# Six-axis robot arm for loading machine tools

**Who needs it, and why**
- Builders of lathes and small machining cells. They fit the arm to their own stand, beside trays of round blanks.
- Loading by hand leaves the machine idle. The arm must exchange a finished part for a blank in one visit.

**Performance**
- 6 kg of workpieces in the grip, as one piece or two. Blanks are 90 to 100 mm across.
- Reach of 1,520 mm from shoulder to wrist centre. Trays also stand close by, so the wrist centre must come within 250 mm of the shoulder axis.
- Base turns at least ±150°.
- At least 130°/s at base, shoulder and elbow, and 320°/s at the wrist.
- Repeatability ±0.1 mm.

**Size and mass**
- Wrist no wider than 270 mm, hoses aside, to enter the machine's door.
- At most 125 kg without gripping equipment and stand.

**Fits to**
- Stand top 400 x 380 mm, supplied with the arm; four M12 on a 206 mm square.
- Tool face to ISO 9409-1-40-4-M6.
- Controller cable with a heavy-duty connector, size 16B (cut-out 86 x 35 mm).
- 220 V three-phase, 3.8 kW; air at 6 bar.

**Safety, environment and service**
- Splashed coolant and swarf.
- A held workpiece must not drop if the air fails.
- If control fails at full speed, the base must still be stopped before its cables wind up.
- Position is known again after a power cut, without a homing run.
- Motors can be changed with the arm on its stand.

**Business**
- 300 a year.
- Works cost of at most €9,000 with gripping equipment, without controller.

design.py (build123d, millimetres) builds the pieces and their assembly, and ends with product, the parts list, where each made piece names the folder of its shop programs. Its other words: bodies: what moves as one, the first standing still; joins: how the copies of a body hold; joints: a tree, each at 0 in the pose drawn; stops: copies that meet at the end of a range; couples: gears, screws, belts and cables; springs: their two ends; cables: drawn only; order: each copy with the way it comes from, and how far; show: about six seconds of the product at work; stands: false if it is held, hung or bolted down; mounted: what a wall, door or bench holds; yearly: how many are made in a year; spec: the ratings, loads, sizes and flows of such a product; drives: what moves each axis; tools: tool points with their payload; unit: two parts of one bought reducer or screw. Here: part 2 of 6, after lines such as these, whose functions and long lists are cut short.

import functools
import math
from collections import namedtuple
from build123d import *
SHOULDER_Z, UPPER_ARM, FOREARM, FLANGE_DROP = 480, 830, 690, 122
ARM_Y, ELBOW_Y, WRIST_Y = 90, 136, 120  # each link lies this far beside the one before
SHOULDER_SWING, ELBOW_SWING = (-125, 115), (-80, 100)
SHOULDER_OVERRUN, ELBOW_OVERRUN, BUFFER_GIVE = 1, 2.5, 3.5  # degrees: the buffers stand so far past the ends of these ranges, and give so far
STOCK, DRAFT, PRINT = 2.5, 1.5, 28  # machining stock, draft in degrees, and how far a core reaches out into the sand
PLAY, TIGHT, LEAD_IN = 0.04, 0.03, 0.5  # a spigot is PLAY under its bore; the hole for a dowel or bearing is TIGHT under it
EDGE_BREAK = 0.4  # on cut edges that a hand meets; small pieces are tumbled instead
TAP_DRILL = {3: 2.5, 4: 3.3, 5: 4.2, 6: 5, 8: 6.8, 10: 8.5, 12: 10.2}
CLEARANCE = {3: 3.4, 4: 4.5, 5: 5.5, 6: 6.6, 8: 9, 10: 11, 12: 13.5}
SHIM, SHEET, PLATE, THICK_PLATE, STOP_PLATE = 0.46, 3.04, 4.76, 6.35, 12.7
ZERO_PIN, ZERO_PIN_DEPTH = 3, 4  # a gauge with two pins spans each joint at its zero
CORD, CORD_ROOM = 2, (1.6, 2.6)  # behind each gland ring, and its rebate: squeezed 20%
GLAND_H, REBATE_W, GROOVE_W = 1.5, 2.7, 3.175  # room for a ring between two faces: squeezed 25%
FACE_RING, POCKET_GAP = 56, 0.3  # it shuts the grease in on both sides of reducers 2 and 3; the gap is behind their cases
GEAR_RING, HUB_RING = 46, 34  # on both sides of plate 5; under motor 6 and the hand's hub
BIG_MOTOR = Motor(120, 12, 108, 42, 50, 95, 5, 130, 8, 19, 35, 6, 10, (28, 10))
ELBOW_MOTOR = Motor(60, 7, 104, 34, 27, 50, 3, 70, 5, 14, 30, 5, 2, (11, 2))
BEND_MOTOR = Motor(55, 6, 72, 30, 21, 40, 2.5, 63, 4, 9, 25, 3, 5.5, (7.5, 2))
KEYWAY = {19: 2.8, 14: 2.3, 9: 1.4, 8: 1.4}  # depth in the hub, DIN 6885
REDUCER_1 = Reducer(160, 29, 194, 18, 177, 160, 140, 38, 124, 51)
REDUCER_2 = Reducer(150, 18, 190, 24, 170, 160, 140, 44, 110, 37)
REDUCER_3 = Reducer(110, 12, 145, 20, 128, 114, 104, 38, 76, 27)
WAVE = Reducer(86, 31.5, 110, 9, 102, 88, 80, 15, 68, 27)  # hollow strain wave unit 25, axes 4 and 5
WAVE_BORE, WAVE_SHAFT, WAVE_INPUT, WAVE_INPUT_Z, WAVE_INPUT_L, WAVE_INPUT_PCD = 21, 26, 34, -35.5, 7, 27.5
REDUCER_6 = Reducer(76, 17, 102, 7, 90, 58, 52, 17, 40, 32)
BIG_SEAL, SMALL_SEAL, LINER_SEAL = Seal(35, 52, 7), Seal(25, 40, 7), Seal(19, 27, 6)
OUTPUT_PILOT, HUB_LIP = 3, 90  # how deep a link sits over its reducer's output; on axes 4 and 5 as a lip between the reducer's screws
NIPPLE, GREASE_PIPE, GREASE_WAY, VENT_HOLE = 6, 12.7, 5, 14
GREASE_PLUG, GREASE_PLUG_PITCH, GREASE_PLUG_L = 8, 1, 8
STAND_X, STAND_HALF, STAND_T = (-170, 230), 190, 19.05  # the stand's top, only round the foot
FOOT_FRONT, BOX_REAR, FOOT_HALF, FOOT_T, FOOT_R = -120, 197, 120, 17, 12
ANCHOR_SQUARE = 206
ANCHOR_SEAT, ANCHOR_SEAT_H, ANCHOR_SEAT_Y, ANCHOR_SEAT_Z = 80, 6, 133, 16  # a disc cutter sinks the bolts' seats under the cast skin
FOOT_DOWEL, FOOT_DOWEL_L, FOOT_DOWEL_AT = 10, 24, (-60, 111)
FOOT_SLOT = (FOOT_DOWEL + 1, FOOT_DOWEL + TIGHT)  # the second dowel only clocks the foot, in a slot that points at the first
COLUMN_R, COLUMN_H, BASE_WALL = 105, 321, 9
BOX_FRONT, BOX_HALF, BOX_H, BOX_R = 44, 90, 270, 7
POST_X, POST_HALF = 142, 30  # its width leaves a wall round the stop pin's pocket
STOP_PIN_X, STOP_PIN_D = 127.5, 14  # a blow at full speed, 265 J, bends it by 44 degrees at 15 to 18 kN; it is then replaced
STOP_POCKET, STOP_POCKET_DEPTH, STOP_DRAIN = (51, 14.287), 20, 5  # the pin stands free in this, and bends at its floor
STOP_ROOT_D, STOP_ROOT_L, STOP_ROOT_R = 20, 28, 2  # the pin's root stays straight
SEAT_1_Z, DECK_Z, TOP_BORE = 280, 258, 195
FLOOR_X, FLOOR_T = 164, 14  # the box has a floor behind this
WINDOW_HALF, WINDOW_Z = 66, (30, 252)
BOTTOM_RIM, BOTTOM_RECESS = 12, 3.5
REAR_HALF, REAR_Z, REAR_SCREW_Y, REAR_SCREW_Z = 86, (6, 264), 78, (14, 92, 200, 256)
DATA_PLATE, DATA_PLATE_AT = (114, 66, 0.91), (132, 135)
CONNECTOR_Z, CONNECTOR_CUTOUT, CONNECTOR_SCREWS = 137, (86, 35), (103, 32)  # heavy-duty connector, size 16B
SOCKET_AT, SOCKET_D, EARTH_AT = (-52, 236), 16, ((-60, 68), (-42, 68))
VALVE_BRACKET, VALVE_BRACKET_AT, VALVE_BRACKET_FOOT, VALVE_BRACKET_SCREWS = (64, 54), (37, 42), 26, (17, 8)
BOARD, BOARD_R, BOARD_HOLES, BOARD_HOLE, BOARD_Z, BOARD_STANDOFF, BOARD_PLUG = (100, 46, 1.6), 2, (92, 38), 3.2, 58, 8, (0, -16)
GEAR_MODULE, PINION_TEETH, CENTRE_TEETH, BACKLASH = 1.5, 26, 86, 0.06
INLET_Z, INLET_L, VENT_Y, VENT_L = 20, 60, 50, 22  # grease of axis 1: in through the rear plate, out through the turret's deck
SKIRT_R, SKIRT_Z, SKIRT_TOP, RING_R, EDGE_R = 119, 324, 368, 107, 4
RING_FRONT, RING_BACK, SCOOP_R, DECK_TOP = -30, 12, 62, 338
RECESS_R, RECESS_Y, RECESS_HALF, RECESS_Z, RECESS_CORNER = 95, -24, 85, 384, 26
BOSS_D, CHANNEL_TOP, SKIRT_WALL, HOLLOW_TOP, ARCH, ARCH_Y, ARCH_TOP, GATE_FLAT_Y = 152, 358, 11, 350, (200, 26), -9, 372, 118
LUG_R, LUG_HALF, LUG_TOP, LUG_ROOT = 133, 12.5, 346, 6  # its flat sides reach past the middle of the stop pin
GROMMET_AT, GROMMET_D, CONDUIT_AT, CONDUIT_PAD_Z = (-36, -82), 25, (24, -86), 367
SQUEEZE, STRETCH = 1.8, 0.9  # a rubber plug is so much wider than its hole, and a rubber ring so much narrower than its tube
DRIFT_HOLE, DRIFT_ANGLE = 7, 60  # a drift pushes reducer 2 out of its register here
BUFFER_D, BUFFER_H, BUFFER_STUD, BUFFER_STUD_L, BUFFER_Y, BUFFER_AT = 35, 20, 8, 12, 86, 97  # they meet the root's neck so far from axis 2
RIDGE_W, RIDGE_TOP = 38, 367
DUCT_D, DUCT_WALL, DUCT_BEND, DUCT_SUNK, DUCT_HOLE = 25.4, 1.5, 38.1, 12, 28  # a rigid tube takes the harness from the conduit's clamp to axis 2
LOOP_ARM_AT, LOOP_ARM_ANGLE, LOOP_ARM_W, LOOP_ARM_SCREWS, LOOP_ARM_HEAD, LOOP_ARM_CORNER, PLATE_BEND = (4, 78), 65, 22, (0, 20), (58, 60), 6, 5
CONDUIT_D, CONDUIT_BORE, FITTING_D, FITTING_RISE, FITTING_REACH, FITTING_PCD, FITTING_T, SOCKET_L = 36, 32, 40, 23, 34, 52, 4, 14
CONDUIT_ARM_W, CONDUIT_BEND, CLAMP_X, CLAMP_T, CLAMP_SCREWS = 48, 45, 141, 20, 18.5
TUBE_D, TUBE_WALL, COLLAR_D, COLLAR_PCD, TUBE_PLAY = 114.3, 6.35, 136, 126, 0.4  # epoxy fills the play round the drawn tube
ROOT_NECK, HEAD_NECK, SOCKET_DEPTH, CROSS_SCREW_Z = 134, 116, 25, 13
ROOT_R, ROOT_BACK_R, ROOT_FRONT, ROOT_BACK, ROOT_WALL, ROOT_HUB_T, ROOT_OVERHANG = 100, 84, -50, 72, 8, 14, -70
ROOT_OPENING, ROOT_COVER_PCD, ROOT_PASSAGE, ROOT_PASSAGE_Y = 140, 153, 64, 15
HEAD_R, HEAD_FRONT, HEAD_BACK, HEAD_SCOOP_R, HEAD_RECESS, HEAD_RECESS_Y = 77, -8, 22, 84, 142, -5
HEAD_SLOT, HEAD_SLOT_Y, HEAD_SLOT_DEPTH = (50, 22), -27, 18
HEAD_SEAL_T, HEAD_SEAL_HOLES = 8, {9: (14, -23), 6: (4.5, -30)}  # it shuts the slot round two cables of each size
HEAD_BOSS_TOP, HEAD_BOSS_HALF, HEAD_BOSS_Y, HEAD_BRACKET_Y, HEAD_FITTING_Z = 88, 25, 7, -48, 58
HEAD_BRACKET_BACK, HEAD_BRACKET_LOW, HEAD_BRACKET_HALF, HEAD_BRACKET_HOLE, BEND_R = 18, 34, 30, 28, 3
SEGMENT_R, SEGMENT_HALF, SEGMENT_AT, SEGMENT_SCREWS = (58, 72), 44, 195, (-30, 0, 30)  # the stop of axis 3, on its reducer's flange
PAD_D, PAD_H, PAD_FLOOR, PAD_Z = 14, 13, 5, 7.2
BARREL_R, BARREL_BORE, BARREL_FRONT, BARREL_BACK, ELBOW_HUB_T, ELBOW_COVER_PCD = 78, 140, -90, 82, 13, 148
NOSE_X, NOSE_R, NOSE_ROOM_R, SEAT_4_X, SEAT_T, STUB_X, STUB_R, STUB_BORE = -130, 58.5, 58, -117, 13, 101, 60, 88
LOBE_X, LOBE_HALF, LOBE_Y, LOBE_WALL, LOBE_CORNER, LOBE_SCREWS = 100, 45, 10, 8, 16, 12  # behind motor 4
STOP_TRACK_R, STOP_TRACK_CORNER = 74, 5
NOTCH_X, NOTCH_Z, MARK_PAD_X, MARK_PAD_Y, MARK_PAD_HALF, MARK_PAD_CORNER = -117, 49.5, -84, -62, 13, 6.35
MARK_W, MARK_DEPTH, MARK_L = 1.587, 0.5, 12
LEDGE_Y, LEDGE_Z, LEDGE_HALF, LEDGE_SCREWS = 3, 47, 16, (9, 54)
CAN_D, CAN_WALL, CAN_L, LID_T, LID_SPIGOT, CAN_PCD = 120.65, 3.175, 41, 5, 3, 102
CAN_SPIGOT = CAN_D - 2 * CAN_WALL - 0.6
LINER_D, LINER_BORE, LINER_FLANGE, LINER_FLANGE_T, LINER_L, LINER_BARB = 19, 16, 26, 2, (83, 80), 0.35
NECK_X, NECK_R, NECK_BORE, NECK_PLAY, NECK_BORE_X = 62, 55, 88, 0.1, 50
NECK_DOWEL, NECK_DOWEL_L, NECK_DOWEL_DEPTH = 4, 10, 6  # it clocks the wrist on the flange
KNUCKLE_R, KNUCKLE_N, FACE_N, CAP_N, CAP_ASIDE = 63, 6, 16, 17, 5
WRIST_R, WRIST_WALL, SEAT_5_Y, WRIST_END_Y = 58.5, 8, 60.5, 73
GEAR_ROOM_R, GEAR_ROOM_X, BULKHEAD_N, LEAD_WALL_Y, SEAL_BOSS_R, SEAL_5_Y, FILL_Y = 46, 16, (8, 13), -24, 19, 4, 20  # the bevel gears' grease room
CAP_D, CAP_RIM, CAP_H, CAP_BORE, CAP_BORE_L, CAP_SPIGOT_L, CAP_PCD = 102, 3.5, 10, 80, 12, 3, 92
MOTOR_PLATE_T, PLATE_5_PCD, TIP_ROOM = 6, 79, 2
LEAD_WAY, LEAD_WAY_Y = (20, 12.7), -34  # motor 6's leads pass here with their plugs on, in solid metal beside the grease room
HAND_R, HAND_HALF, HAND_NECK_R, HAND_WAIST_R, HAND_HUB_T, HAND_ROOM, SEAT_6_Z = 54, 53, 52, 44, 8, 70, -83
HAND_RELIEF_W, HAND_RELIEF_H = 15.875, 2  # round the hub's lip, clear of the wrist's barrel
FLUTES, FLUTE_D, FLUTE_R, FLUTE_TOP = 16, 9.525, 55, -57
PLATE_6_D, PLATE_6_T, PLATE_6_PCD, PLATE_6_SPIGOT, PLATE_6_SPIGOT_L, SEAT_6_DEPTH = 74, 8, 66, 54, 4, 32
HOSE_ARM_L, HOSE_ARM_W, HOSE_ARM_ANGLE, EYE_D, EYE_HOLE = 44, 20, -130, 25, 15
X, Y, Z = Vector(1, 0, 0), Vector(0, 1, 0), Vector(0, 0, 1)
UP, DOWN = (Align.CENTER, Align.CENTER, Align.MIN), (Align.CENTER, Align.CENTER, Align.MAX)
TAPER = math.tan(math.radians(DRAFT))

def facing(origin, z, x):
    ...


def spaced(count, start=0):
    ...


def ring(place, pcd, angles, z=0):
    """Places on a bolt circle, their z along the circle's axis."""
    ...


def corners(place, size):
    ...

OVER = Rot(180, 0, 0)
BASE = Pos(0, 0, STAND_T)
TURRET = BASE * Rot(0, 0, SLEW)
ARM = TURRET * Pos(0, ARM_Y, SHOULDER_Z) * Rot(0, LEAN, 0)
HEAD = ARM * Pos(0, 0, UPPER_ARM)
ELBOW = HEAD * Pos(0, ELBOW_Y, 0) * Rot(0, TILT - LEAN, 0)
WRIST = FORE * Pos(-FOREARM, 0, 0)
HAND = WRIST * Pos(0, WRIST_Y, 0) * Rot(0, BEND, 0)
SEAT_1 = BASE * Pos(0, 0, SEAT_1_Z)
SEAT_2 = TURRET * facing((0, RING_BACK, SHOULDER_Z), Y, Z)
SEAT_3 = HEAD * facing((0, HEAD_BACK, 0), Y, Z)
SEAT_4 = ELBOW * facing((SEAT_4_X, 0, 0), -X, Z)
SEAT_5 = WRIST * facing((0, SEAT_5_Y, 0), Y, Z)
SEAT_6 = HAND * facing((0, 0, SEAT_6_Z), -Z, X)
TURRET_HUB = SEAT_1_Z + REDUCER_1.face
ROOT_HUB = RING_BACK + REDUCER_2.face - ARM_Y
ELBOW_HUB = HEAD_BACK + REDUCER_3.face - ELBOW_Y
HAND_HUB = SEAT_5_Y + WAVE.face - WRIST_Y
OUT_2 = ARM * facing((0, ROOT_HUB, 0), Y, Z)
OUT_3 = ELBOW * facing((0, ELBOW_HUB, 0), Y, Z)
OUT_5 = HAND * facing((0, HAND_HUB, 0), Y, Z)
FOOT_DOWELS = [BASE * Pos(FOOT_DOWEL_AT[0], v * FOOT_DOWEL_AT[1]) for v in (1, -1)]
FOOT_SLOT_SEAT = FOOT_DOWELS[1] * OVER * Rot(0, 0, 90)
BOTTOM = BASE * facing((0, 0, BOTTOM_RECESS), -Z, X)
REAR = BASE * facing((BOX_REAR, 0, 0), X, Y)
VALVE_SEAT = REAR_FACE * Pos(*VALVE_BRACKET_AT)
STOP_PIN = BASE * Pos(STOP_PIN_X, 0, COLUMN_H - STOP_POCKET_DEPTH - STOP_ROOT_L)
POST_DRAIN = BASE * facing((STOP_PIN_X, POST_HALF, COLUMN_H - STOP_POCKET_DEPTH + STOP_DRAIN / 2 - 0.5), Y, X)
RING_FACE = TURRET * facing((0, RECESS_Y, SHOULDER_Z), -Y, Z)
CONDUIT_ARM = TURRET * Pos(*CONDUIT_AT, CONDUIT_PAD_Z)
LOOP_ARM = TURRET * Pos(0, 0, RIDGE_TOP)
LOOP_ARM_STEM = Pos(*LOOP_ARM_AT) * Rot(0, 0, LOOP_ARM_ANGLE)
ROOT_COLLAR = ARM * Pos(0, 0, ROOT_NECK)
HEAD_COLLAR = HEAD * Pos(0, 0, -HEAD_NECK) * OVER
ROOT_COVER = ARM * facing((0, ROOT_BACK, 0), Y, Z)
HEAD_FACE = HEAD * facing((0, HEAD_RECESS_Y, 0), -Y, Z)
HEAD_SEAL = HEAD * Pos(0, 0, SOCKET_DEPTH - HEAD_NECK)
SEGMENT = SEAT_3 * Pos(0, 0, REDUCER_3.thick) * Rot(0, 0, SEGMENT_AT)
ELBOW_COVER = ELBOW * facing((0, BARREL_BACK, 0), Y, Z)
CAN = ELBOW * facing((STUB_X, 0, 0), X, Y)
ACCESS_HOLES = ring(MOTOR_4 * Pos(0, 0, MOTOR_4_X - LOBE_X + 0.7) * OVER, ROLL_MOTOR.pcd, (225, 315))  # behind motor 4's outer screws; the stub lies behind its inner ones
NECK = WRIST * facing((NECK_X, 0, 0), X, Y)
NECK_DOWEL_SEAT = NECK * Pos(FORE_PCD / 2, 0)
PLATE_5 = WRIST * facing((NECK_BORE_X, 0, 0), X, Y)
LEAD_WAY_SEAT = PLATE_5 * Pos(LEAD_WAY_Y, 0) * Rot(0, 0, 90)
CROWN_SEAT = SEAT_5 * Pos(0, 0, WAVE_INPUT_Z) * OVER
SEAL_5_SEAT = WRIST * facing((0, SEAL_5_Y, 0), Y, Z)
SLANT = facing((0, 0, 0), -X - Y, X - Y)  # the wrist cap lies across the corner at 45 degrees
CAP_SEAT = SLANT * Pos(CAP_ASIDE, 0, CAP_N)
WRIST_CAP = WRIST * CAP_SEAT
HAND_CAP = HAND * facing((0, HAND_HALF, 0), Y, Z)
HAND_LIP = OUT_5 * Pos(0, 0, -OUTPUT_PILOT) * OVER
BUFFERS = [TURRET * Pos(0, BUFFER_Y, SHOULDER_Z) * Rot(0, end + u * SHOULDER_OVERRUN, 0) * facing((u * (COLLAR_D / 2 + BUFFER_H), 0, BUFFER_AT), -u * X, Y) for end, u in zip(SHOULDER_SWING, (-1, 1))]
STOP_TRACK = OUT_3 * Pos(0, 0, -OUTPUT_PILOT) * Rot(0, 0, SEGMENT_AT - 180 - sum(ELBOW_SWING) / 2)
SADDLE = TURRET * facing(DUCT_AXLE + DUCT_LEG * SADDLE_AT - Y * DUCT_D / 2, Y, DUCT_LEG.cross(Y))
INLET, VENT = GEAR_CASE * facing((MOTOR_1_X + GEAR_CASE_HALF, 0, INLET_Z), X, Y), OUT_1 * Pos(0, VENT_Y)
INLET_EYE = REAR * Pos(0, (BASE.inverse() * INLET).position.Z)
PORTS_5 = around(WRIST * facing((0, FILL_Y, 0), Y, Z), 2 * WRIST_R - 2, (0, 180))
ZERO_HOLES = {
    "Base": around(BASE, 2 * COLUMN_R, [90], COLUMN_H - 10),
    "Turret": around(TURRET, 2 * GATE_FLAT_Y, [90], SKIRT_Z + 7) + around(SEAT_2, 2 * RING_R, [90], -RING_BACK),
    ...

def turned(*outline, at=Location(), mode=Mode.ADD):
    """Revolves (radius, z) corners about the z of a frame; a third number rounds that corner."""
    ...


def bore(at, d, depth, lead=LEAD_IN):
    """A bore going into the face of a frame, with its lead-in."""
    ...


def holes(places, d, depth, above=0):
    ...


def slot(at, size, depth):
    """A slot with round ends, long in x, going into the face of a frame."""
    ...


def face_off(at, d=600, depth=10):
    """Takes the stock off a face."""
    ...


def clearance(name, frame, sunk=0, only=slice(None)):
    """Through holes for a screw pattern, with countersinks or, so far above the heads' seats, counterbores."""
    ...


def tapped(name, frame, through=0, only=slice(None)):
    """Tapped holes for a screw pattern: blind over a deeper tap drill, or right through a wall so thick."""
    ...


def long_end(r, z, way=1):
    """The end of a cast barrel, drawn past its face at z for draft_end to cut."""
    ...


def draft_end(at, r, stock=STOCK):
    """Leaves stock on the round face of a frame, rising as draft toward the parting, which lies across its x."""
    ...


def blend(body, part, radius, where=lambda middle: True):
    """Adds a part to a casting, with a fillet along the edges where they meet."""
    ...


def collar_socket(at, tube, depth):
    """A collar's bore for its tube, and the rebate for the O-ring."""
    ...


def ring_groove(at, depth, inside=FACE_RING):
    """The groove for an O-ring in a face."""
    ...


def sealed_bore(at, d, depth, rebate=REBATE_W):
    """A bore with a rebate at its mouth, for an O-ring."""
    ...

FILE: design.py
def motor_seat(at, motor, seal, floor):
    """A motor's pilot bore, and the seats of lip seal and O-ring from the other side of a floor so thick."""
    bore(at, motor.pilot, motor.pilot_h + 1)
    holes([at], seal.shaft + 3, floor)
    bore(at * Pos(0, 0, -floor) * OVER, seal.outside, seal.width)
    ring_groove(at * Pos(0, 0, -floor) * OVER, GLAND_H - POCKET_GAP)


def grease_port(places, d, length, depth):
    """A thread for a nipple or plug, and the way on to the grease room."""
    holes(places, d, length, above=1)
    holes(places, GREASE_WAY, depth)


def zero_holes(name, frame):
    holes([frame.inverse() * p for p in ZERO_HOLES[name]], ZERO_PIN, ZERO_PIN_DEPTH, above=1)


def keyway(shaft, width, start, end):
    with Locations((0, 0, start)):
        Box(shaft / 2 + KEYWAY[shaft], width, end - start, align=(Align.MIN, Align.CENTER, Align.MIN), mode=Mode.SUBTRACT)


def gear_outline(teeth, phase=0):
    """Involute teeth of 20 degrees; with no phase, a tooth lies on x."""
    pitch, alpha = GEAR_MODULE * teeth / 2, math.radians(20)
    base, root, tip = pitch * math.cos(alpha), pitch - 1.25 * GEAR_MODULE, pitch + GEAR_MODULE

    def flank(r, k, side):
        roll = math.acos(min(base / r, 1))
        half = (math.pi * GEAR_MODULE / 2 - BACKLASH) / (2 * pitch) + math.tan(alpha) - alpha - math.tan(roll) + roll
        a = math.radians(phase) + 2 * math.pi * k / teeth + side * half
        return r * math.cos(a), r * math.sin(a)

    low = max(base, root)
    with BuildSketch() as gear:
        with BuildLine():
            for k in range(teeth):
                for side in (-1, 1):
                    ThreePointArc(flank(low, k, side), flank(pitch, k, side), flank(tip, k, side))
                    if low > root:
                        Line(flank(root, k, side), flank(low, k, side))
                RadiusArc(flank(tip, k, -1), flank(tip, k, 1), -tip)
                RadiusArc(flank(root, k, 1), flank(root, k + 1, -1), -root)
        make_face()
    return gear.sketch


ALONG_X, ALONG_Y = facing((0, 0, 0), X, Y), facing((0, 0, 0), Y, Z)


# ---- Castings: the body that the pattern forms, the room that the core leaves, then the machining
@functools.cache
def base_body():
    """Parted on y = 0."""
    rise = 0.0175  # one degree of draft
    with BuildPart() as box:
        with BuildSketch(Plane.XZ):
            with Locations((BOX_FRONT, 0)):
                Rectangle(BOX_REAR + STOCK + BOX_HALF * rise - BOX_FRONT, BOX_H + BOX_HALF * rise, align=Align.MIN)
        extrude(amount=BOX_HALF, both=True, taper=1)
        fillet([e for e in box.edges() if abs(e.center().Y) > BOX_HALF - 1 and e.center().Z > 9 and e.center().X < BOX_REAR], BOX_R)
    with BuildPart() as foot:
        with BuildSketch(Plane.XZ):
            with Locations((FOOT_FRONT - FOOT_HALF * rise, -STOCK - FOOT_HALF * rise)):
                Rectangle(BOX_REAR - FOOT_FRONT + STOCK + 2 * FOOT_HALF * rise, FOOT_T + STOCK + 2 * FOOT_HALF * rise + 0.6, align=Align.MIN)
        extrude(amount=FOOT_HALF, both=True, taper=1)
        fillet([e for e in foot.edges().filter_by(Axis.Z) if abs(e.center().Y) > 1], FOOT_R)
    with BuildPart() as post:
        with BuildSketch(Plane.XZ):
            with Locations((COLUMN_R - 10, BOX_H - 5)):
                Rectangle(POST_X - COLUMN_R + 10, COLUMN_H + STOCK - BOX_H + 5, align=Align.MIN)
        extrude(amount=POST_HALF, both=True, taper=DRAFT)
        fillet([e for e in post.edges().filter_by(Axis.Z) if abs(e.center().Y) > 1 and e.center().X > COLUMN_R], 5)
    with BuildPart() as body:
        turned((0, 5), (COLUMN_R, 5), *long_end(COLUMN_R, COLUMN_H))
        draft_end(facing((0, 0, COLUMN_H), Z, Y), COLUMN_R)
        blend(body, box.part, 6, lambda middle: middle.Z > 9)
        blend(body, foot.part, 3, lambda middle: middle.Z > FOOT_T and middle.X < BOX_REAR)
        blend(body, post.part, 3, lambda middle: middle.Z < COLUMN_H + 1)
    return body.part


def base_plan(more=0):
    with BuildSketch() as plan:
        Circle(COLUMN_R - BASE_WALL + more)
        with Locations((0, 0)):
            RectangleRounded(FLOOR_X + more, 2 * (BOX_HALF - BASE_WALL + more), 12, align=(Align.MIN, Align.CENTER))
    return plan.sketch


@functools.cache
def base_room():
    with BuildPart() as room:
        extrude(Pos(0, 0, -PRINT) * base_plan(), DECK_Z + PRINT)
        with Locations((60, 0, FLOOR_T)):
            Box(BOX_REAR - BASE_WALL - 60, 2 * (BOX_HALF - BASE_WALL), DECK_Z - FLOOR_T, align=(Align.MIN, Align.CENTER, Align.MIN))
        fillet([e for e in room.edges() if e.center().Z > DECK_Z - 1 or e.center().X > BOX_REAR - BASE_WALL - 1], 4)
        with BuildSketch(Plane.YZ.offset(FLOOR_X)):
            with Locations((0, sum(WINDOW_Z) / 2)):
                RectangleRounded(2 * WINDOW_HALF, WINDOW_Z[1] - WINDOW_Z[0], 12)
        extrude(amount=BOX_REAR + PRINT - FLOOR_X)
        inner, outer = REDUCER_1.spigot / 2 - STOCK, TOP_BORE / 2 - STOCK
        turned((0, DECK_Z - 5), (inner, DECK_Z - 5), (inner, SEAT_1_Z + STOCK), (outer, SEAT_1_Z + STOCK, 3), (outer, COLUMN_H + PRINT), (0, COLUMN_H + PRINT))
    return room.part


def make_base():
    own = BASE.inverse()
    with BuildPart() as base:
        add(base_body())
        add(base_room(), mode=Mode.SUBTRACT)
        for face in (OVER, Pos(0, 0, COLUMN_H), own * REAR * Pos(0, BOX_H / 2)):
            face_off(face)
        for axis in (Axis.Z, Axis.X):  # round the rim with its post, and round the rear face
            chamfer(base.faces().sort_by(axis)[-1].outer_wire().edges(), EDGE_BREAK)
        extrude(base_plan(BOTTOM_RIM), BOTTOM_RECESS, mode=Mode.SUBTRACT)
        bore(Pos(0, 0, COLUMN_H), TOP_BORE, COLUMN_H - SEAT_1_Z)
        bore(own * SEAT_1, REDUCER_1.spigot + PLAY, SEAT_1_Z - DECK_Z + 1)
        holes(corners(Pos(0, 0, ANCHOR_SEAT_Z), (ANCHOR_SQUARE, 2 * ANCHOR_SEAT_Y)), ANCHOR_SEAT, 0, above=ANCHOR_SEAT_H)
        clearance("Anchor bolt", BASE)
        holes([own * FOOT_DOWELS[0] * OVER], FOOT_DOWEL + TIGHT, FOOT_DOWEL_L / 2 + 0.5)
        slot(own * FOOT_SLOT_SEAT, FOOT_SLOT, FOOT_DOWEL_L / 2 + 0.5)
        holes([own * STOP_PIN], STOP_ROOT_D, 0, above=STOP_ROOT_L + STOP_POCKET_DEPTH)
        slot(Pos(STOP_PIN_X, 0, COLUMN_H) * Rot(0, 0, 90), STOP_POCKET, STOP_POCKET_DEPTH)
        chamfer(base.faces().sort_by(Axis.Z)[-1].inner_wires().sort_by(SortBy.LENGTH)[0].edges(), EDGE_BREAK)
        holes([own * POST_DRAIN], STOP_DRAIN, POST_HALF - STOP_POCKET[0] / 2 + 2)
        clearance("Post screw", BASE)
        zero_holes("Base", BASE)
        for name in ("Post screw", "Bottom screw", "Reducer 1 screw", "Rear screw"):
            tapped(name, BASE)
    return base.part


def channel_plan():
    """The cable way under the turret, from axis 1 to its two outlets"""
    with BuildSketch() as plan:
        Polygon((-20, 17), (-22, -45), (-52, -72), (-48, -96), (20, -108), (46, -98), (44, -66), (24, -45), (20, 17), align=None)
        fillet(plan.vertices(), 10)
    return plan.sketch


@functools.cache
def turret_body():
    """Parted at the skirt's lower edge, and drawn along z."""
    top = SHOULDER_Z + RING_R + 5
    with BuildPart() as ridge:  # its slopes carry the buffers of axis 2
        with BuildSketch(Plane.YZ) as section:
            half = [(RIDGE_W / 2 - (RIDGE_TOP - DECK_TOP) * TAPER, RIDGE_TOP), (RIDGE_W / 2, DECK_TOP), (RIDGE_W / 2 + EDGE_R, DECK_TOP - 0.2), (RIDGE_W / 2 + EDGE_R, SKIRT_Z)]
            Polygon(*[(BUFFER_Y + v * y, z) for v in (-1, 1) for y, z in half[::-v]], align=None)
            fillet(section.vertices().group_by(Axis.Y)[-2], EDGE_R - 1)
        extrude(amount=SKIRT_R, both=True)
        for seat in BUFFERS:
            face_off(TURRET.inverse() * seat, 2 * SKIRT_R, SKIRT_R)
    with BuildPart() as body:
        with BuildSketch(Plane.YZ):  # seen from the side: scoop, ring and rear deck
            side = [(-SKIRT_R - 9, SKIRT_Z), (-SKIRT_R - 9, SKIRT_TOP - 2), (RING_FRONT - 2, SKIRT_TOP + 5, SCOOP_R), (RING_FRONT + 2, top), (RING_BACK + STOCK, top),
                    (RING_BACK + STOCK + 4, RECESS_Z - 4, 20), (RING_BACK + 20, DECK_TOP, 10), (SKIRT_R + 9, DECK_TOP), (SKIRT_R + 9, SKIRT_Z)]
            Polygon(*[p[:2] for p in side], align=None)
            for y, z, radius in (p for p in side if len(p) > 2):
                fillet(vertices().sort_by_distance((y, z, 0))[0], radius)
        extrude(amount=SKIRT_R + 9, both=True)
        add(ridge.part)
        with BuildSketch(Plane.XZ):  # the dome that it is cut from, flaring into the skirt
            with BuildLine():
                crown = CenterArc((0, SHOULDER_Z), RING_R, 90, DRAFT - 90)
                skirt = Polyline((0, SHOULDER_Z + RING_R), (0, SKIRT_Z - 1), (SKIRT_R, SKIRT_Z - 1), (SKIRT_R - 1, SKIRT_TOP - 8))
                Spline(crown @ 1, (RING_R + 1.5, 435), (RING_R + 7, 392), skirt @ 1, tangents=(crown % 1, -(skirt % 1)))
            make_face()
        dome = revolve(axis=Axis.Z, mode=Mode.PRIVATE)
        add(dome, rotation=(0, 0, 90), mode=Mode.INTERSECT)
        skin = dome.shell()
        fillet([e for e in body.edges() if (e @ 0.5).Y < RING_FRONT + 3 and (e @ 0.5).Z > SKIRT_TOP - 4 and skin.distance_to(e @ 0.4) < 0.01 and e.bounding_box().size.Z > 0.01], EDGE_R)
        swung = Pos(0, ARM_Y, SHOULDER_Z) * Rot(0, SHOULDER_SWING[0] - SHOULDER_OVERRUN - BUFFER_GIVE, 0) * Pos(0, 0, ROOT_NECK)  # a hollow in the deck, for the arm on its front buffer
        turned((0, -12), (COLLAR_D / 2 + 1, -12), (COLLAR_D / 2 + 2, 13), (TUBE_D / 2 + 1, 26), (TUBE_D / 2 + 1, SKIRT_R), (0, SKIRT_R), at=swung, mode=Mode.SUBTRACT)
        with BuildSketch(Plane.XY.offset(SKIRT_Z)) as lug:  # the stop of axis 1; it flares into the skirt, and bears 50 kN
            RectangleRounded(LUG_R, 2 * LUG_HALF, 2, align=(Align.MAX, Align.CENTER))
            Circle(SKIRT_R - 1)
            fillet([v for v in lug.vertices() if -SKIRT_R < v.X < 0], LUG_ROOT)
            with Locations((10 - SKIRT_R, 0)):
                Rectangle(LUG_R, 4 * LUG_HALF, align=(Align.MAX, Align.CENTER), mode=Mode.INTERSECT)
        extrude(amount=LUG_TOP - SKIRT_Z, taper=DRAFT)
        low = TURRET_HUB - OUTPUT_PILOT - STOCK
        turned((0, low), (BOSS_D / 2, low), (BOSS_D / 2 + 0.5, SKIRT_Z, 3), (BOSS_D / 2 + 6, SKIRT_Z), (BOSS_D / 2 + 6, SKIRT_Z + 1), (0, SKIRT_Z + 1))
    return body.part


@functools.cache
def turret_room():
    """One core from below: the cable way, an arch under the ring, and a hollow behind the skirt"""
    foot = Plane.XY.offset(TURRET_HUB - PRINT)
    with BuildPart() as room:
        with BuildSketch(foot):
            Circle(SKIRT_R - SKIRT_WALL)
            Circle(BOSS_D / 2 + 4, mode=Mode.SUBTRACT)
            with Locations((0, ARCH_Y)):
                Rectangle(2 * SKIRT_R, SKIRT_R, align=(Align.CENTER, Align.MAX), mode=Mode.INTERSECT)
        extrude(amount=HOLLOW_TOP - foot.origin.Z)
        fillet(room.edges().group_by(Axis.Z)[-1], 4)
        with BuildSketch(foot):
            with Locations((0, ARCH_Y)):
                RectangleRounded(*ARCH, 10)
        extrude(amount=ARCH_TOP - foot.origin.Z)
        fillet(room.edges().group_by(Axis.Z)[-1], 6)
        extrude(foot * channel_plan(), CHANNEL_TOP - foot.origin.Z)
        fillet([e for e in room.edges().filter_by_position(Axis.Z, CHANNEL_TOP - 0.1, CHANNEL_TOP + 0.1) if abs(e.center().Y - ARCH_Y) > ARCH[1] / 2 + 2], 3)
    return room.part


def recess_plan():
    """The motor's recess in the turret's ring, about axis 2: round above, square below."""
    with BuildSketch() as plan:
        Circle(RECESS_R)
        with Locations((0, RECESS_Z - SHOULDER_Z)):
            RectangleRounded(2 * RECESS_HALF, 90, RECESS_CORNER, align=(Align.CENTER, Align.MIN))
    return plan.sketch


def conduit_pad_plan():
    with BuildSketch() as plan:
        with Locations((-28, CONDUIT_ARM_W / 2 + 1.5)):
            RectangleRounded(150, 70, 10, align=(Align.MIN, Align.MAX))
    return plan.sketch


TURRET_POCKET, HEAD_POCKET = REDUCER_2.depth + POCKET_GAP, REDUCER_3.depth + POCKET_GAP
TURRET_FLOOR, HEAD_FLOOR = RING_BACK - TURRET_POCKET - RECESS_Y, HEAD_BACK - HEAD_POCKET - HEAD_RECESS_Y


def make_turret():
    own = TURRET.inverse()
    with BuildPart() as turret:
        add(turret_body())
        add(turret_room(), mode=Mode.SUBTRACT)
        face_off(facing((0, GATE_FLAT_Y, SKIRT_Z), Y, Z), 60)
        face_off(Pos(0, 0, TURRET_HUB - OUTPUT_PILOT) * OVER)
        bore(Pos(0, 0, TURRET_HUB - OUTPUT_PILOT) * OVER, REDUCER_1.output + PLAY, OUTPUT_PILOT)
        face_off(own * SEAT_2, 2 * RING_R + 4)
        bore(own * SEAT_2, REDUCER_2.spigot + PLAY, TURRET_POCKET)
        extrude(Plane.XZ.offset(-RECESS_Y) * Pos(0, SHOULDER_Z) * recess_plan(), 60, mode=Mode.SUBTRACT)
        motor_seat(own * RING_FACE, BIG_MOTOR, BIG_SEAL, TURRET_FLOOR)
        tapped("Motor 2 screw", TURRET, through=TURRET_FLOOR + 1)
        clearance("Reducer 2 screw", TURRET, sunk=9)
        clearance("Reducer 2 small screw", TURRET, sunk=7)
        holes(ring(own * RING_FACE, REDUCER_2.pcd, [DRIFT_ANGLE]), DRIFT_HOLE, RING_BACK - RECESS_Y)
        clearance("Turret screw", TURRET, sunk=RIDGE_TOP - DECK_TOP + 3)
        clearance("Turret front screw", TURRET)
        extrude(own * CONDUIT_ARM * conduit_pad_plan(), 30, mode=Mode.SUBTRACT)
        holes([own * CONDUIT_ARM], CONDUIT_BORE, 20)
        holes([Pos(*GROMMET_AT, CONDUIT_PAD_Z)], GROMMET_D, 20)
        holes([Pos(*GROMMET_AT, CONDUIT_PAD_Z)], GROMMET_D + 9, 0, above=15)
        holes([own * p for p in BUFFERS], BUFFER_STUD, BUFFER_STUD_L + 2.5, above=0.3)
        holes([own * p for p in BUFFERS], TAP_DRILL[BUFFER_STUD], BUFFER_STUD_L + 5)
        holes([own * VENT], VENT_HOLE, 0, above=VENT_L)
        zero_holes("Turret", TURRET)
        tapped("Turret fitting screw", TURRET, through=CONDUIT_PAD_Z - CHANNEL_TOP + 1)
        for name in ("Conduit arm screw", "Loop arm screw"):
            tapped(name, TURRET)
    return turret.part


@functools.cache
def root_body():
    """Parted on x = 0."""
    with BuildPart() as barrel:
        turned((0, -90), (ROOT_R, -90), (ROOT_R, -15, 150), (ROOT_BACK_R - 4, ROOT_BACK + 22), (0, ROOT_BACK + 22), at=ALONG_Y)
    with BuildPart() as neck:
        turned((0, 0), (COLLAR_D / 2, 0), *long_end(COLLAR_D / 2, ROOT_NECK), at=Rot(0, 0, 90))
        draft_end(Pos(0, 0, ROOT_NECK), COLLAR_D / 2)
    with BuildPart() as body:
        add(barrel.part)
        blend(body, neck.part, 6)
        with BuildSketch(Plane.YZ):  # the ends, with their stock and draft; the neck overhangs the reducer
            Polygon((ROOT_FRONT - STOCK - 2, -120), (ROOT_FRONT - STOCK - 2, ROOT_R - 2.5), (ROOT_OVERHANG, ROOT_R - 2.5), (ROOT_OVERHANG, 160), (ROOT_BACK + STOCK + 2, 160), (ROOT_BACK + STOCK + 2, -120), align=None)
        extrude(amount=ROOT_R + 5, both=True, taper=1, mode=Mode.INTERSECT)
    return body.part

@functools.cache
def root_room():
    floor, socket = ROOT_HUB + ROOT_HUB_T + 1.5, ROOT_NECK - SOCKET_DEPTH + STOCK
    with BuildPart() as room:
        turned((0, floor), (ROOT_R - ROOT_WALL, floor, 6), (ROOT_BACK_R - ROOT_WALL + 2, ROOT_BACK - 12, 4), (ROOT_OPENING / 2, ROOT_BACK - 12), (ROOT_OPENING / 2, ROOT_BACK + PRINT), (0, ROOT_BACK + PRINT), at=ALONG_Y)
        turned((0, socket), (TUBE_D / 2 - STOCK, socket, 3), (TUBE_D / 2 - STOCK, ROOT_NECK + PRINT), (0, ROOT_NECK + PRINT))
        with Locations((0, ROOT_PASSAGE_Y + 2, 60)):
            Cylinder(ROOT_PASSAGE / 2, socket - 55, align=UP)
    return room.part


def make_arm_root():
    own = ARM.inverse()
    with BuildPart() as root:
        add(root_body())
        add(root_room(), mode=Mode.SUBTRACT)
        with Locations((0, ROOT_FRONT, ROOT_R + 1)):
            Box(300, 40, 300, align=(Align.CENTER, Align.MAX, Align.MAX), mode=Mode.SUBTRACT)
        bore(own * OUT_2 * Pos(0, 0, ROOT_FRONT - ROOT_HUB) * OVER, REDUCER_2.body + 6, ROOT_HUB - OUTPUT_PILOT - ROOT_FRONT)
        bore(own * OUT_2 * Pos(0, 0, -OUTPUT_PILOT) * OVER, REDUCER_2.output + PLAY, OUTPUT_PILOT)
        ring_groove(own * OUT_2 * OVER, GLAND_H)
        face_off(own * ROOT_COVER)
        face_off(own * ROOT_COLLAR)
        collar_socket(own * ROOT_COLLAR, TUBE_D, SOCKET_DEPTH)
        clearance("Root screw", ARM, sunk=4)
        zero_holes("Arm root", ARM)
        clearance("Root cross screw", ARM)
        tapped("Root ring screw", ARM)
        tapped("Root cover screw", ARM)
    return root.part


@functools.cache
def head_body():
    """A bullet, scooped out in front for motor 3 and behind for the elbow; parted on y = 0."""
    with BuildPart() as body:
        with BuildSketch(Plane.XZ):
            with BuildLine():
                collar = Polyline(*long_end(COLLAR_D / 2, -HEAD_NECK, -1), (COLLAR_D / 2, -HEAD_NECK + SOCKET_DEPTH))
                crown = CenterArc((0, 0), HEAD_R, -6, 96)
                Line(collar @ 1, crown @ 0)
                Line(crown @ 1, collar @ 0)
            make_face()
        revolve(axis=Axis.Z)
        draft_end(facing((0, 0, -HEAD_NECK), -Z, Y), COLLAR_D / 2)
        for floor, way in ((HEAD_FRONT, -1), (HEAD_BACK + STOCK, 1)):
            with BuildPart(mode=Mode.SUBTRACT) as scoop:
                with BuildSketch(Plane(origin=Y * floor, x_dir=Z, z_dir=Y * way)):  # it flares, so that its horns are blunt
                    reach = (HEAD_SCOOP_R - 2) * math.sqrt(2)
                    Polygon((-reach, 0), (0, -reach), (reach, -reach), (reach, reach), (0, reach), align=None)
                    fillet(vertices().sort_by(Axis.X)[0], HEAD_SCOOP_R - 2)
                extrude(amount=75, taper=-2)
                fillet(scoop.faces().sort_by(Axis.Y)[min(0, way)].edges(), 5)
        with BuildSketch(Plane.XZ) as boss:  # carries the conduit's bracket
            with Locations((0, HEAD_BOSS_TOP + STOCK + 0.6)):
                RectangleRounded(2 * HEAD_BOSS_HALF, 24, 2, align=(Align.CENTER, Align.MAX))
        extrude(boss.sketch, -HEAD_FRONT - 3, taper=DRAFT)
        extrude(boss.sketch, 3 - HEAD_BACK, taper=DRAFT)
    return body.part


@functools.cache
def head_room():
    floor = SOCKET_DEPTH - HEAD_NECK - STOCK
    with BuildPart() as room:
        turned((0, floor), (TUBE_D / 2 - STOCK, floor, 3), (TUBE_D / 2 - STOCK, -HEAD_NECK - 2 * PRINT), (0, -HEAD_NECK - 2 * PRINT))
    return room.part


def head_slot_plan(more=0):
    """The harness leaves the tube here."""
    with BuildSketch() as plan:
        with Locations((0, HEAD_SLOT_Y)):
            SlotOverall(*(size + more for size in HEAD_SLOT))
    return plan.sketch


def make_arm_head():
    own = HEAD.inverse()
    with BuildPart() as head:
        add(head_body())
        add(head_room(), mode=Mode.SUBTRACT)
        face_off(own * HEAD_COLLAR)
        face_off(Pos(0, 0, HEAD_BOSS_TOP))
        collar_socket(own * HEAD_COLLAR, TUBE_D, SOCKET_DEPTH)
        extrude(own * HEAD_SEAL * head_slot_plan(), HEAD_SLOT_DEPTH, mode=Mode.SUBTRACT)
        face_off(own * SEAT_3, REDUCER_3.flange + 4)
        bore(own * SEAT_3, REDUCER_3.spigot + PLAY, HEAD_POCKET)
        face_off(own * HEAD_FACE, HEAD_RECESS)
        motor_seat(own * HEAD_FACE, ELBOW_MOTOR, SMALL_SEAL, HEAD_FLOOR)
        tapped("Motor 3 screw", HEAD, through=HEAD_FLOOR + 1)
        clearance("Reducer 3 screw", HEAD, sunk=7)
        clearance("Segment screw", HEAD, sunk=7)
        clearance("Head cross screw", HEAD)
        zero_holes("Arm head", HEAD)
        for name in ("Head ring screw", "Head bracket screw", "Clip screw"):
            tapped(name, HEAD)
    return head.part


@functools.cache
def elbow_body():
    """A barrel about axis 3, with a flaring nose and a stub about axis 4; parted on z = 0."""
    with BuildPart() as barrel:
        turned(*long_end(BARREL_R, BARREL_FRONT, -1), *long_end(BARREL_R, BARREL_BACK), at=ALONG_Y * Rot(0, 0, 90))
    with BuildPart() as nose:
        turned(*long_end(NOSE_R, NOSE_X, -1), (NOSE_R + 1, -112, 120), (BARREL_R - 6, -42), (BARREL_R - 6, -10), (0, -10), at=ALONG_X * Rot(0, 0, 90))
    with BuildPart() as stub:
        turned((0, 10), (STUB_R, 10), *long_end(STUB_R, STUB_X + LID_SPIGOT), at=ALONG_X * Rot(0, 0, 90))
    with BuildPart() as lobe:  # behind motor 4
        with BuildSketch():
            with Locations((BARREL_R / 2, 0)):
                Rectangle(LOBE_X - BARREL_R / 2, BARREL_BACK + STOCK + BARREL_R * TAPER, align=Align.MIN)
        extrude(amount=LOBE_HALF, both=True, taper=DRAFT)
        fillet([e for e in lobe.edges().filter_by(Axis.Y) if abs(e.center().Z) > 1 and e.center().X > BARREL_R], LOBE_CORNER)
    with BuildPart() as body:
        add(barrel.part)
        blend(body, nose.part, 12)
        blend(body, stub.part, 4)
        for end, way, r in ((-BARREL_FRONT, -Y, BARREL_R), (BARREL_BACK, Y, BARREL_R), (-NOSE_X, -X, NOSE_R), (STUB_X + LID_SPIGOT, X, STUB_R)):
            draft_end(facing(way * end, way, Z), r)
        add(lobe.part)
        with BuildSketch():  # pad for the zero mark of axis 4
            with Locations((NOSE_X - STOCK + 0.5, MARK_PAD_Y - STOCK)):
                Rectangle(MARK_PAD_X - NOSE_X, 13, align=Align.MIN)
        extrude(amount=MARK_PAD_HALF, both=True, taper=DRAFT)
    return body.part


@functools.cache
def elbow_room():
    floor, seat = ELBOW_HUB + ELBOW_HUB_T + 1.5, SEAT_4_X + SEAT_T
    with BuildPart() as room:
        turned((0, floor), (BARREL_BORE / 2, floor, 5), (BARREL_BORE / 2, BARREL_BACK + PRINT), (0, BARREL_BACK + PRINT), at=ALONG_Y)
        turned((0, NOSE_X - PRINT), (WAVE.spigot / 2 - STOCK, NOSE_X - PRINT), (WAVE.spigot / 2 - STOCK, seat), (NOSE_R - 5, seat, 4), (NOSE_ROOM_R, -60), (NOSE_ROOM_R, -25), (0, -25), at=ALONG_X)
        turned((0, 30), (STUB_BORE / 2, 30), (STUB_BORE / 2, STUB_X + PRINT), (0, STUB_X + PRINT), at=ALONG_X)
        with BuildSketch(Plane.XZ.offset(-LOBE_Y)):
            RectangleRounded(LOBE_X - LOBE_WALL, 2 * (LOBE_HALF - LOBE_WALL), LOBE_CORNER - LOBE_WALL, align=(Align.MIN, Align.CENTER))
        extrude(amount=LOBE_Y - BARREL_BACK - PRINT)
        for v in (1, -1):  # ledges for the bracket of motor 4
            with BuildSketch(Plane.XZ.offset(-LEDGE_Y - STOCK)):
                with Locations((0, v * (LEDGE_Z + 15))):
                    RectangleRounded(2 * LEDGE_HALF, 30, 5)
            extrude(amount=LEDGE_Y + STOCK - floor + 1, mode=Mode.SUBTRACT)
    return room.part


def stop_track_plan():
    """The stop of axis 3 runs in this; the rest of the rim is the lug that its pads meet"""
    half = math.radians(180 - (ELBOW_SWING[1] - ELBOW_SWING[0]) / 2 - ELBOW_OVERRUN - SEGMENT_HALF)
    with BuildSketch() as plan:
        Circle(STOP_TRACK_R)
        with Locations((PAD_H / math.sin(half), 0)):
            Polygon((0, 0), *[(BARREL_R, v * BARREL_R * math.tan(half)) for v in (-1, 1)], align=None, mode=Mode.SUBTRACT)
        fillet([v for v in plan.vertices() if abs(v.Y) > 1], STOP_TRACK_CORNER)
        Circle(REDUCER_3.body / 2 + 2)
    return plan.sketch


def make_elbow_housing():
    own, nose = ELBOW.inverse(), facing((NOSE_X, 0, 0), -X, Z)
    with BuildPart() as elbow:
        add(elbow_body())
        add(elbow_room(), mode=Mode.SUBTRACT)
        front = own * OUT_3 * Pos(0, 0, BARREL_FRONT - ELBOW_HUB) * OVER
        for face in (front, own * ELBOW_COVER, nose, own * CAN * Pos(0, 0, LID_SPIGOT)):
            face_off(face, depth=20)
        bore(front, REDUCER_3.body + 5, ELBOW_HUB - OUTPUT_PILOT - BARREL_FRONT)
        extrude(own * STOP_TRACK * stop_track_plan(), BARREL_FRONT - ELBOW_HUB, mode=Mode.SUBTRACT)
        bore(own * OUT_3 * Pos(0, 0, -OUTPUT_PILOT) * OVER, REDUCER_3.output + PLAY, OUTPUT_PILOT)
        ring_groove(own * OUT_3 * OVER, GLAND_H)
        turned((CAN_SPIGOT / 2, 0), (STUB_R + 9, 0), (STUB_R + 9, 9), (CAN_SPIGOT / 2, 9), at=own * CAN, mode=Mode.SUBTRACT)
        bore(nose, WAVE.flange + 1, SEAT_4_X - NOSE_X)
        bore(own * SEAT_4, WAVE.spigot + PLAY, SEAT_T + 1)
        with Locations((NOTCH_X, 0, NOTCH_Z)):
            Box(20, 80, 20, align=(Align.MAX, Align.CENTER, Align.MIN), mode=Mode.SUBTRACT)
        with BuildSketch(Plane.XZ.offset(-MARK_PAD_Y)):
            with Locations((MARK_PAD_X, 0)):
                RectangleRounded(60, 2 * MARK_PAD_HALF + 4, MARK_PAD_CORNER, align=(Align.MAX, Align.CENTER))
        extrude(amount=10, mode=Mode.SUBTRACT)
        with Locations((0, LEDGE_Y, 0)):
            Cylinder(BARREL_BORE / 2 - 1.5, 5, rotation=(-90, 0, 0), align=UP, mode=Mode.SUBTRACT)
        with BuildSketch(Plane.XZ.offset(-MARK_PAD_Y)):  # zero mark
            with Locations((NOSE_X, 0)):
                SlotOverall(2 * MARK_L, MARK_W)
        extrude(amount=-MARK_DEPTH, mode=Mode.SUBTRACT)
        clearance("Elbow screw", ELBOW, sunk=4)
        holes([own * p for p in ACCESS_HOLES], GREASE_PLUG, LOBE_WALL, above=1)
        zero_holes("Elbow housing", ELBOW)
        for name in ("Reducer 4 screw", "Elbow cover screw", "Can screw", "Motor bracket screw"):
            tapped(name, ELBOW)
    return elbow.part


@functools.cache
def wrist_body():
    """A knuckle between the forearm's neck and the barrel of axis 5, cut off across the corner; parted on z = 0."""
    with BuildPart() as knuckle:
        with Locations(SLANT * Pos(0, 0, KNUCKLE_N) * Rot(0, 0, 90)):
            Sphere(KNUCKLE_R)
    with BuildPart() as arms:
        turned((0, 0), (NECK_R, 0), *long_end(NECK_R, NECK_X), at=ALONG_X * Rot(0, 0, 180))
        turned((0, 0), (WRIST_R, 0), *long_end(WRIST_R, WRIST_END_Y), at=ALONG_Y * Rot(0, 0, -90))
    with BuildPart() as body:
        add(knuckle.part)
        blend(body, arms.part, 12)
        draft_end(SLANT * Pos(0, 0, FACE_N) * Rot(0, 0, 90), 80, -80 * TAPER)
        turned((0, -8), (CAP_D / 2, -8), *long_end(CAP_D / 2, 0), at=CAP_SEAT * Rot(0, 0, 90))
        for end, r in ((CAP_SEAT * Rot(0, 0, 90), CAP_D / 2), (facing(X * NECK_X, X, Z), NECK_R), (facing(Y * WRIST_END_Y, Y, Z), WRIST_R)):
            draft_end(end, r)
    return body.part


@functools.cache
def wrist_room():
    """The bevel gears' grease room: a bulkhead shuts it off from the leads under the cap"""
    mouth, neck, register = GEAR_RING / 2 - STOCK, NECK_BORE / 2 - STOCK, WAVE.spigot / 2 - STOCK
    wall, floor = NECK_BORE_X - SEAT_T, NECK_BORE_X + STOCK
    with BuildPart() as room:
        turned((0, 0), (GEAR_ROOM_R + 1, 0), (GEAR_ROOM_R + 1, wall, 4), (mouth, wall), (mouth, floor), (neck, floor), (neck, NECK_X + PRINT), (0, NECK_X + PRINT), at=ALONG_X * Rot(0, 0, 180))
        turned((0, 0), (GEAR_ROOM_R, 0), (GEAR_ROOM_R, SEAT_5_Y - SEAT_T, 4), (register, SEAT_5_Y - SEAT_T), (register, WRIST_END_Y + PRINT), (0, WRIST_END_Y + PRINT), at=ALONG_Y * Rot(0, 0, -90))
        with Locations(SLANT * Pos(0, 0, KNUCKLE_N) * Rot(0, 0, 90)):
            Sphere(KNUCKLE_R - WRIST_WALL - 1)
        face_off(SLANT * Pos(0, 0, BULKHEAD_N[0]), depth=KNUCKLE_R)
        with Locations((floor - 1, LEAD_WALL_Y, 0)):
            Box(2 * KNUCKLE_R, KNUCKLE_R, 2 * KNUCKLE_R, align=(Align.MAX, Align.MAX, Align.CENTER), mode=Mode.SUBTRACT)
        holes([WRIST.inverse() * SEAL_5_SEAT], 2 * SEAL_BOSS_R, KNUCKLE_R, above=STOCK)
    return room.part


def make_wrist_housing():
    own, end = WRIST.inverse(), facing((0, WRIST_END_Y, 0), Y, Z)
    with BuildPart() as wrist:
        add(wrist_body())
        add(wrist_room(), mode=Mode.SUBTRACT)
        for face in (own * NECK, end, own * WRIST_CAP):
            face_off(face, 150)
        bore(own * NECK, NECK_BORE, NECK_X - NECK_BORE_X)
        bore(end, WAVE.flange + 1, WRIST_END_Y - SEAT_5_Y)
        sealed_bore(own * SEAT_5, WAVE.spigot + PLAY, WAVE.depth + 1.5)
        sealed_bore(own * PLATE_5, GEAR_RING, NECK_BORE_X - GEAR_ROOM_X, CORD)
        sealed_bore(own * WRIST_CAP, CAP_BORE, CAP_N - BULKHEAD_N[1])
        face_off(own * SEAL_5_SEAT, 2 * SEAL_BOSS_R + 2, STOCK + 3)
        bore(own * SEAL_5_SEAT, LINER_SEAL.outside, LINER_SEAL.width)
        holes([own * SEAL_5_SEAT], LINER_D + 1, SEAL_5_Y - LEAD_WAY_Y)
        slot(own * LEAD_WAY_SEAT, LEAD_WAY, NECK_BORE_X - LINER_BORE / 2)
        holes([own * NECK_DOWEL_SEAT], NECK_DOWEL - TIGHT, NECK_DOWEL_DEPTH)
        holes(ring(own * PLATE_5, BEND_MOTOR.pcd, spaced(4, 45)), CLEARANCE[BEND_MOTOR.screw], TIP_ROOM)  # for the tips of the motor's screws
        holes([own * p for p in PORTS_5], GREASE_PLUG, WRIST_R - GEAR_ROOM_R, above=4)
        zero_holes("Wrist housing", WRIST)
        for name in ("Neck screw", "Plate 5 screw", "Reducer 5 screw", "Wrist cap screw"):
            tapped(name, WRIST)
    return wrist.part


@functools.cache
def hand_body():
    """A barrel about axis 5 with a neck about axis 6; parted on x = 0."""
    with BuildPart() as barrel:
        turned(*long_end(HAND_R, -HAND_HALF, -1), *long_end(HAND_R, HAND_HALF), at=ALONG_Y)
    with BuildPart() as neck:
        turned(*long_end(HAND_NECK_R, SEAT_6_Z, -1), (HAND_NECK_R, -50, 10), (HAND_WAIST_R, -30), (HAND_WAIST_R, 0), (0, 0), at=Rot(0, 0, 90))
    with BuildPart() as body:
        add(barrel.part)
        blend(body, neck.part, 6)
        for end, way, r in ((HAND_HALF, -Y, HAND_R), (HAND_HALF, Y, HAND_R), (-SEAT_6_Z, -Z, HAND_NECK_R)):
            draft_end(facing(way * end, way, X), r)
    return body.part


@functools.cache
def hand_room():
    floor, inside = HAND_HUB + HAND_HUB_T + 1.5, HAND_R - WRIST_WALL + 1
    with BuildPart() as room:
        turned((0, floor), (inside, floor, 4), (inside, HAND_HALF - 11, 4), (CAP_BORE / 2 - STOCK, HAND_HALF - 11), (CAP_BORE / 2 - STOCK, HAND_HALF + PRINT), (0, HAND_HALF + PRINT), at=ALONG_Y)
        turned((0, SEAT_6_Z - PRINT), (HAND_ROOM / 2, SEAT_6_Z - PRINT), (HAND_ROOM / 2, -20), (0, -20), at=Pos(0, 1, 0))
    return room.part


def make_hand_housing():
    own, lip, relief = HAND.inverse(), HUB_LIP / 2, HUB_LIP / 2 + HAND_RELIEF_W
    with BuildPart() as hand:
        add(hand_body())
        add(hand_room(), mode=Mode.SUBTRACT)
        for face in (own * HAND_CAP, own * SEAT_6):
            face_off(face)
        turned((0, 0), (lip, 0), (lip, -HAND_RELIEF_H), (relief, -HAND_RELIEF_H), (relief, 12), (0, 12), at=own * HAND_LIP, mode=Mode.SUBTRACT)
        bore(own * HAND_LIP, WAVE.output + PLAY, OUTPUT_PILOT)
        holes([own * OUT_5 * OVER], WAVE_SHAFT + 3, 2)
        ring_groove(own * OUT_5 * OVER, GLAND_H, HUB_RING)
        holes([own * OUT_5 * OVER], LINER_D, HAND_HUB_T + 2)
        face_off(own * OUT_5 * Pos(0, 0, HAND_HUB_T), WAVE.out_pcd + 10, 4)
        zero_holes("Hand housing", HAND)
        sealed_bore(own * HAND_CAP, CAP_BORE, CAP_BORE_L)
        bore(own * SEAT_6, REDUCER_6.spigot + PLAY, SEAT_6_DEPTH)
        holes(ring(own * SEAT_6, 2 * FLUTE_R, spaced(FLUTES, 180 / FLUTES)), FLUTE_D, FLUTE_TOP - SEAT_6_Z)
        clearance("Hand screw", HAND)
        tapped("Reducer 6 screw", HAND)
        tapped("Hand cap screw", HAND)
    return hand.part


# ---- Sheet pieces
def make_stand_pad():
    """Open under the bottom cover, so that motor 1 comes out downward while the robot stands"""
    with BuildPart() as pad:
        with BuildSketch():
            with Locations((sum(STAND_X) / 2, 0)):
                RectangleRounded(STAND_X[1] - STAND_X[0], 2 * STAND_HALF, 4)
            add(base_plan(BOTTOM_RIM), mode=Mode.SUBTRACT)
        extrude(amount=STAND_T)
        chamfer(pad.faces().sort_by(Axis.Z)[-1].outer_wire().edges(), EDGE_BREAK)
        tapped("Anchor bolt", Location(), through=STAND_T)
        holes(FOOT_DOWELS, FOOT_DOWEL - TIGHT, FOOT_DOWEL_L / 2)
    return pad.part


def make_bottom_cover():
    with BuildPart() as cover:
        extrude(base_plan(BOTTOM_RIM - 1), SHEET)
        clearance("Bottom screw", BOTTOM)
    return cover.part


def make_rear_plate():
    with BuildPart() as plate:
        with BuildSketch():
            with Locations((0, sum(REAR_Z) / 2)):
                RectangleRounded(2 * REAR_HALF, REAR_Z[1] - REAR_Z[0], 6)
            with Locations((0, CONNECTOR_Z)):
                RectangleRounded(*CONNECTOR_CUTOUT, 2, rotation=90, mode=Mode.SUBTRACT)
            with Locations(SOCKET_AT):
                Circle(SOCKET_D / 2 + 0.15, mode=Mode.SUBTRACT)
            with Locations(REAR.inverse() * INLET_EYE):
                Circle(EYE_HOLE / 2, mode=Mode.SUBTRACT)
        extrude(amount=PLATE)
        clearance("Rear screw", REAR)
        for name in ("Connector screw", "Socket screw", "Earth screw", "Bonding screw", "Valve bracket screw"):
            tapped(name, REAR, through=PLATE)
        holes(corners(Pos(0, BOARD_Z, PLATE), BOARD_HOLES), 3, PLATE)  # tapped for the board's standoffs
    return plate.part


def angle_section(foot, leg):
    """Bent sheet, measured from its outer corner."""
    with BuildSketch() as section:
        with BuildLine():
            FilletPolyline((foot, 0), (0, 0), (0, leg), radius=BEND_R + SHEET)
            FilletPolyline((foot, SHEET), (SHEET, SHEET), (SHEET, leg), radius=BEND_R)
            Line((foot, 0), (foot, SHEET))
            Line((0, leg), (SHEET, leg))
        make_face()
    return section.sketch


def make_valve_bracket():
    """An angle under the connector, for the cell's air valves."""
    with BuildPart() as bracket:
        extrude(Plane.XZ * angle_section(VALVE_BRACKET_FOOT, VALVE_BRACKET[0]), VALVE_BRACKET[1] / 2, both=True)
        clearance("Valve bracket screw", VALVE_SEAT)
    return bracket.part


def make_data_plate():
    with BuildPart() as plate:
        with BuildSketch():
            RectangleRounded(*DATA_PLATE[:2], 2)
        extrude(amount=DATA_PLATE[2])
    return plate.part


def make_conduit_arm():
    with BuildPart() as arm:
        with BuildSketch():
            half, end = CONDUIT_ARM_W / 2, CONDUIT_BEND + CLAMP_T + 2
            Polygon((-26, -half), (CLAMP_X + half, -half), (CLAMP_X + half, end), (CLAMP_X - half, end), (CLAMP_X - half, half), (-26, half), align=None)
            for x, y, radius in ((CLAMP_X + half, -half, CONDUIT_BEND + half), (CLAMP_X - half, half, 12), (-26, -half, 10), (-26, half, 10), (CLAMP_X + half, end, 3), (CLAMP_X - half, end, 3)):
                fillet(vertices().sort_by_distance((x, y, 0))[0], radius)
            Circle(CONDUIT_BORE / 2, mode=Mode.SUBTRACT)
        extrude(amount=PLATE)
        clearance("Conduit arm screw", CONDUIT_ARM)
        clearance("Turret fitting screw", CONDUIT_ARM)
        clearance("Clamp screw", CONDUIT_ARM)
    return arm.part


LOOP_ARM_FACE = (LOOP_ARM.inverse() * SADDLE).position  # the middle of the saddle's seat
LOOP_ARM_BEND_Y = LOOP_ARM_FACE.Y - PLATE - PLATE_BEND


def loop_arm_foot():
    """The flat part of the loop arm: it widens from its screws to the bend."""
    half = LOOP_ARM_HEAD[0] / 2
    stem = [(LOOP_ARM_STEM * Pos(x, v * LOOP_ARM_W / 2)).position for x, v in ((2 * LOOP_ARM_SCREWS[1], 1), (-8, 1), (-8, -1), (2 * LOOP_ARM_SCREWS[1], -1))]
    head = [(LOOP_ARM_FACE.X + u * half, LOOP_ARM_BEND_Y - back) for u, back in ((1, 12), (1, 0), (-1, 0), (-1, 12))]
    with BuildSketch() as foot:
        Polygon(*[(p.X, p.Y) for p in stem], *head, align=None)
        fillet([v for v in foot.vertices() if v.Y < LOOP_ARM_BEND_Y - 1], LOOP_ARM_CORNER)
    return foot.sketch


def make_loop_arm():
    """An angle from the turret's ridge: its upright carries the duct's saddle"""
    with BuildPart() as arm:
        extrude(loop_arm_foot(), PLATE)
        with BuildSketch(Plane.YZ.offset(LOOP_ARM_FACE.X)):
            with Locations((LOOP_ARM_BEND_Y, PLATE + PLATE_BEND)):
                Circle(PLATE_BEND + PLATE)
                Circle(PLATE_BEND, mode=Mode.SUBTRACT)
                Rectangle(20, 20, align=(Align.MIN, Align.MAX), mode=Mode.INTERSECT)
            with Locations((LOOP_ARM_FACE.Y, LOOP_ARM_HEAD[1])):
                Rectangle(PLATE, LOOP_ARM_HEAD[1] - PLATE - PLATE_BEND, align=Align.MAX)
        extrude(amount=LOOP_ARM_HEAD[0] / 2, both=True)
        fillet(arm.edges().filter_by(Axis.Y).group_by(Axis.Z)[-1], LOOP_ARM_CORNER)
        clearance("Loop arm screw", LOOP_ARM)
        tapped("Saddle screw", LOOP_ARM, through=PLATE)
    return arm.part


def make_head_seal():
    """Rubber sheet, pressed into the head's slot; that closes its holes on the cables"""
    with BuildPart() as seal:
        with BuildSketch():
            add(head_slot_plan(SQUEEZE))
            for d, (x, y) in HEAD_SEAL_HOLES.items():
                with Locations((x, y), (-x, y)):
                    Circle(d / 2, mode=Mode.SUBTRACT)
        extrude(amount=HEAD_SEAL_T)
    return seal.part


def segment_plan():
    half = math.radians(SEGMENT_HALF)
    with BuildSketch() as plan:
        Circle(SEGMENT_R[1])
        Circle(SEGMENT_R[0], mode=Mode.SUBTRACT)
        Polygon((0, 0), *[(BARREL_R, v * BARREL_R * math.tan(half)) for v in (-1, 1)], align=None, mode=Mode.INTERSECT)
    return plan.sketch


def make_stop_segment():
    """The stop of axis 3: the nut of three of the reducer's screws, with a pad on each end"""
    with BuildPart() as segment:
        extrude(segment_plan(), STOP_PLATE)
        tapped("Segment screw", SEGMENT, through=STOP_PLATE)
        tapped("Pad screw", SEGMENT)
    return segment.part


def make_crown_shim():
    with BuildPart() as shim:
        with BuildSketch():
            Circle(WAVE_INPUT / 2 - 0.2)
            Circle(WAVE_BORE / 2, mode=Mode.SUBTRACT)
        extrude(amount=SHIM)
        clearance("Crown screw", CROWN_SEAT)
    return shim.part


def make_root_cover():
    with BuildPart() as cover:
        with BuildSketch():
            Circle(ROOT_BACK_R - 2)
            Circle(DUCT_HOLE / 2, mode=Mode.SUBTRACT)
        extrude(amount=PLATE)
        clearance("Root cover screw", ROOT_COVER)
    return cover.part


def make_elbow_cover():
    with BuildPart() as cover:
        with BuildSketch() as plan:
            Circle(BARREL_R + 0.5)
            RectangleRounded(2 * LOBE_HALF + 1, LOBE_X + 0.5, LOBE_CORNER, align=(Align.CENTER, Align.MIN))
            fillet([v for v in plan.vertices() if 0 < v.Y < BARREL_R], 6)
        extrude(amount=SHEET)
        clearance("Elbow cover screw", ELBOW_COVER)
    return cover.part


def gland_ring(outside, tube, thick, screws, collar):
    """Presses a collar's O-ring onto its tube."""
    with BuildPart() as gland:
        with BuildSketch():
            Circle(outside / 2)
            Circle(tube / 2 + 0.5, mode=Mode.SUBTRACT)
        extrude(amount=thick)
        clearance(screws, collar)
    return gland.part


def make_upper_ring():
    return gland_ring(COLLAR_D, TUBE_D, THICK_PLATE, "Root ring screw", ROOT_COLLAR)
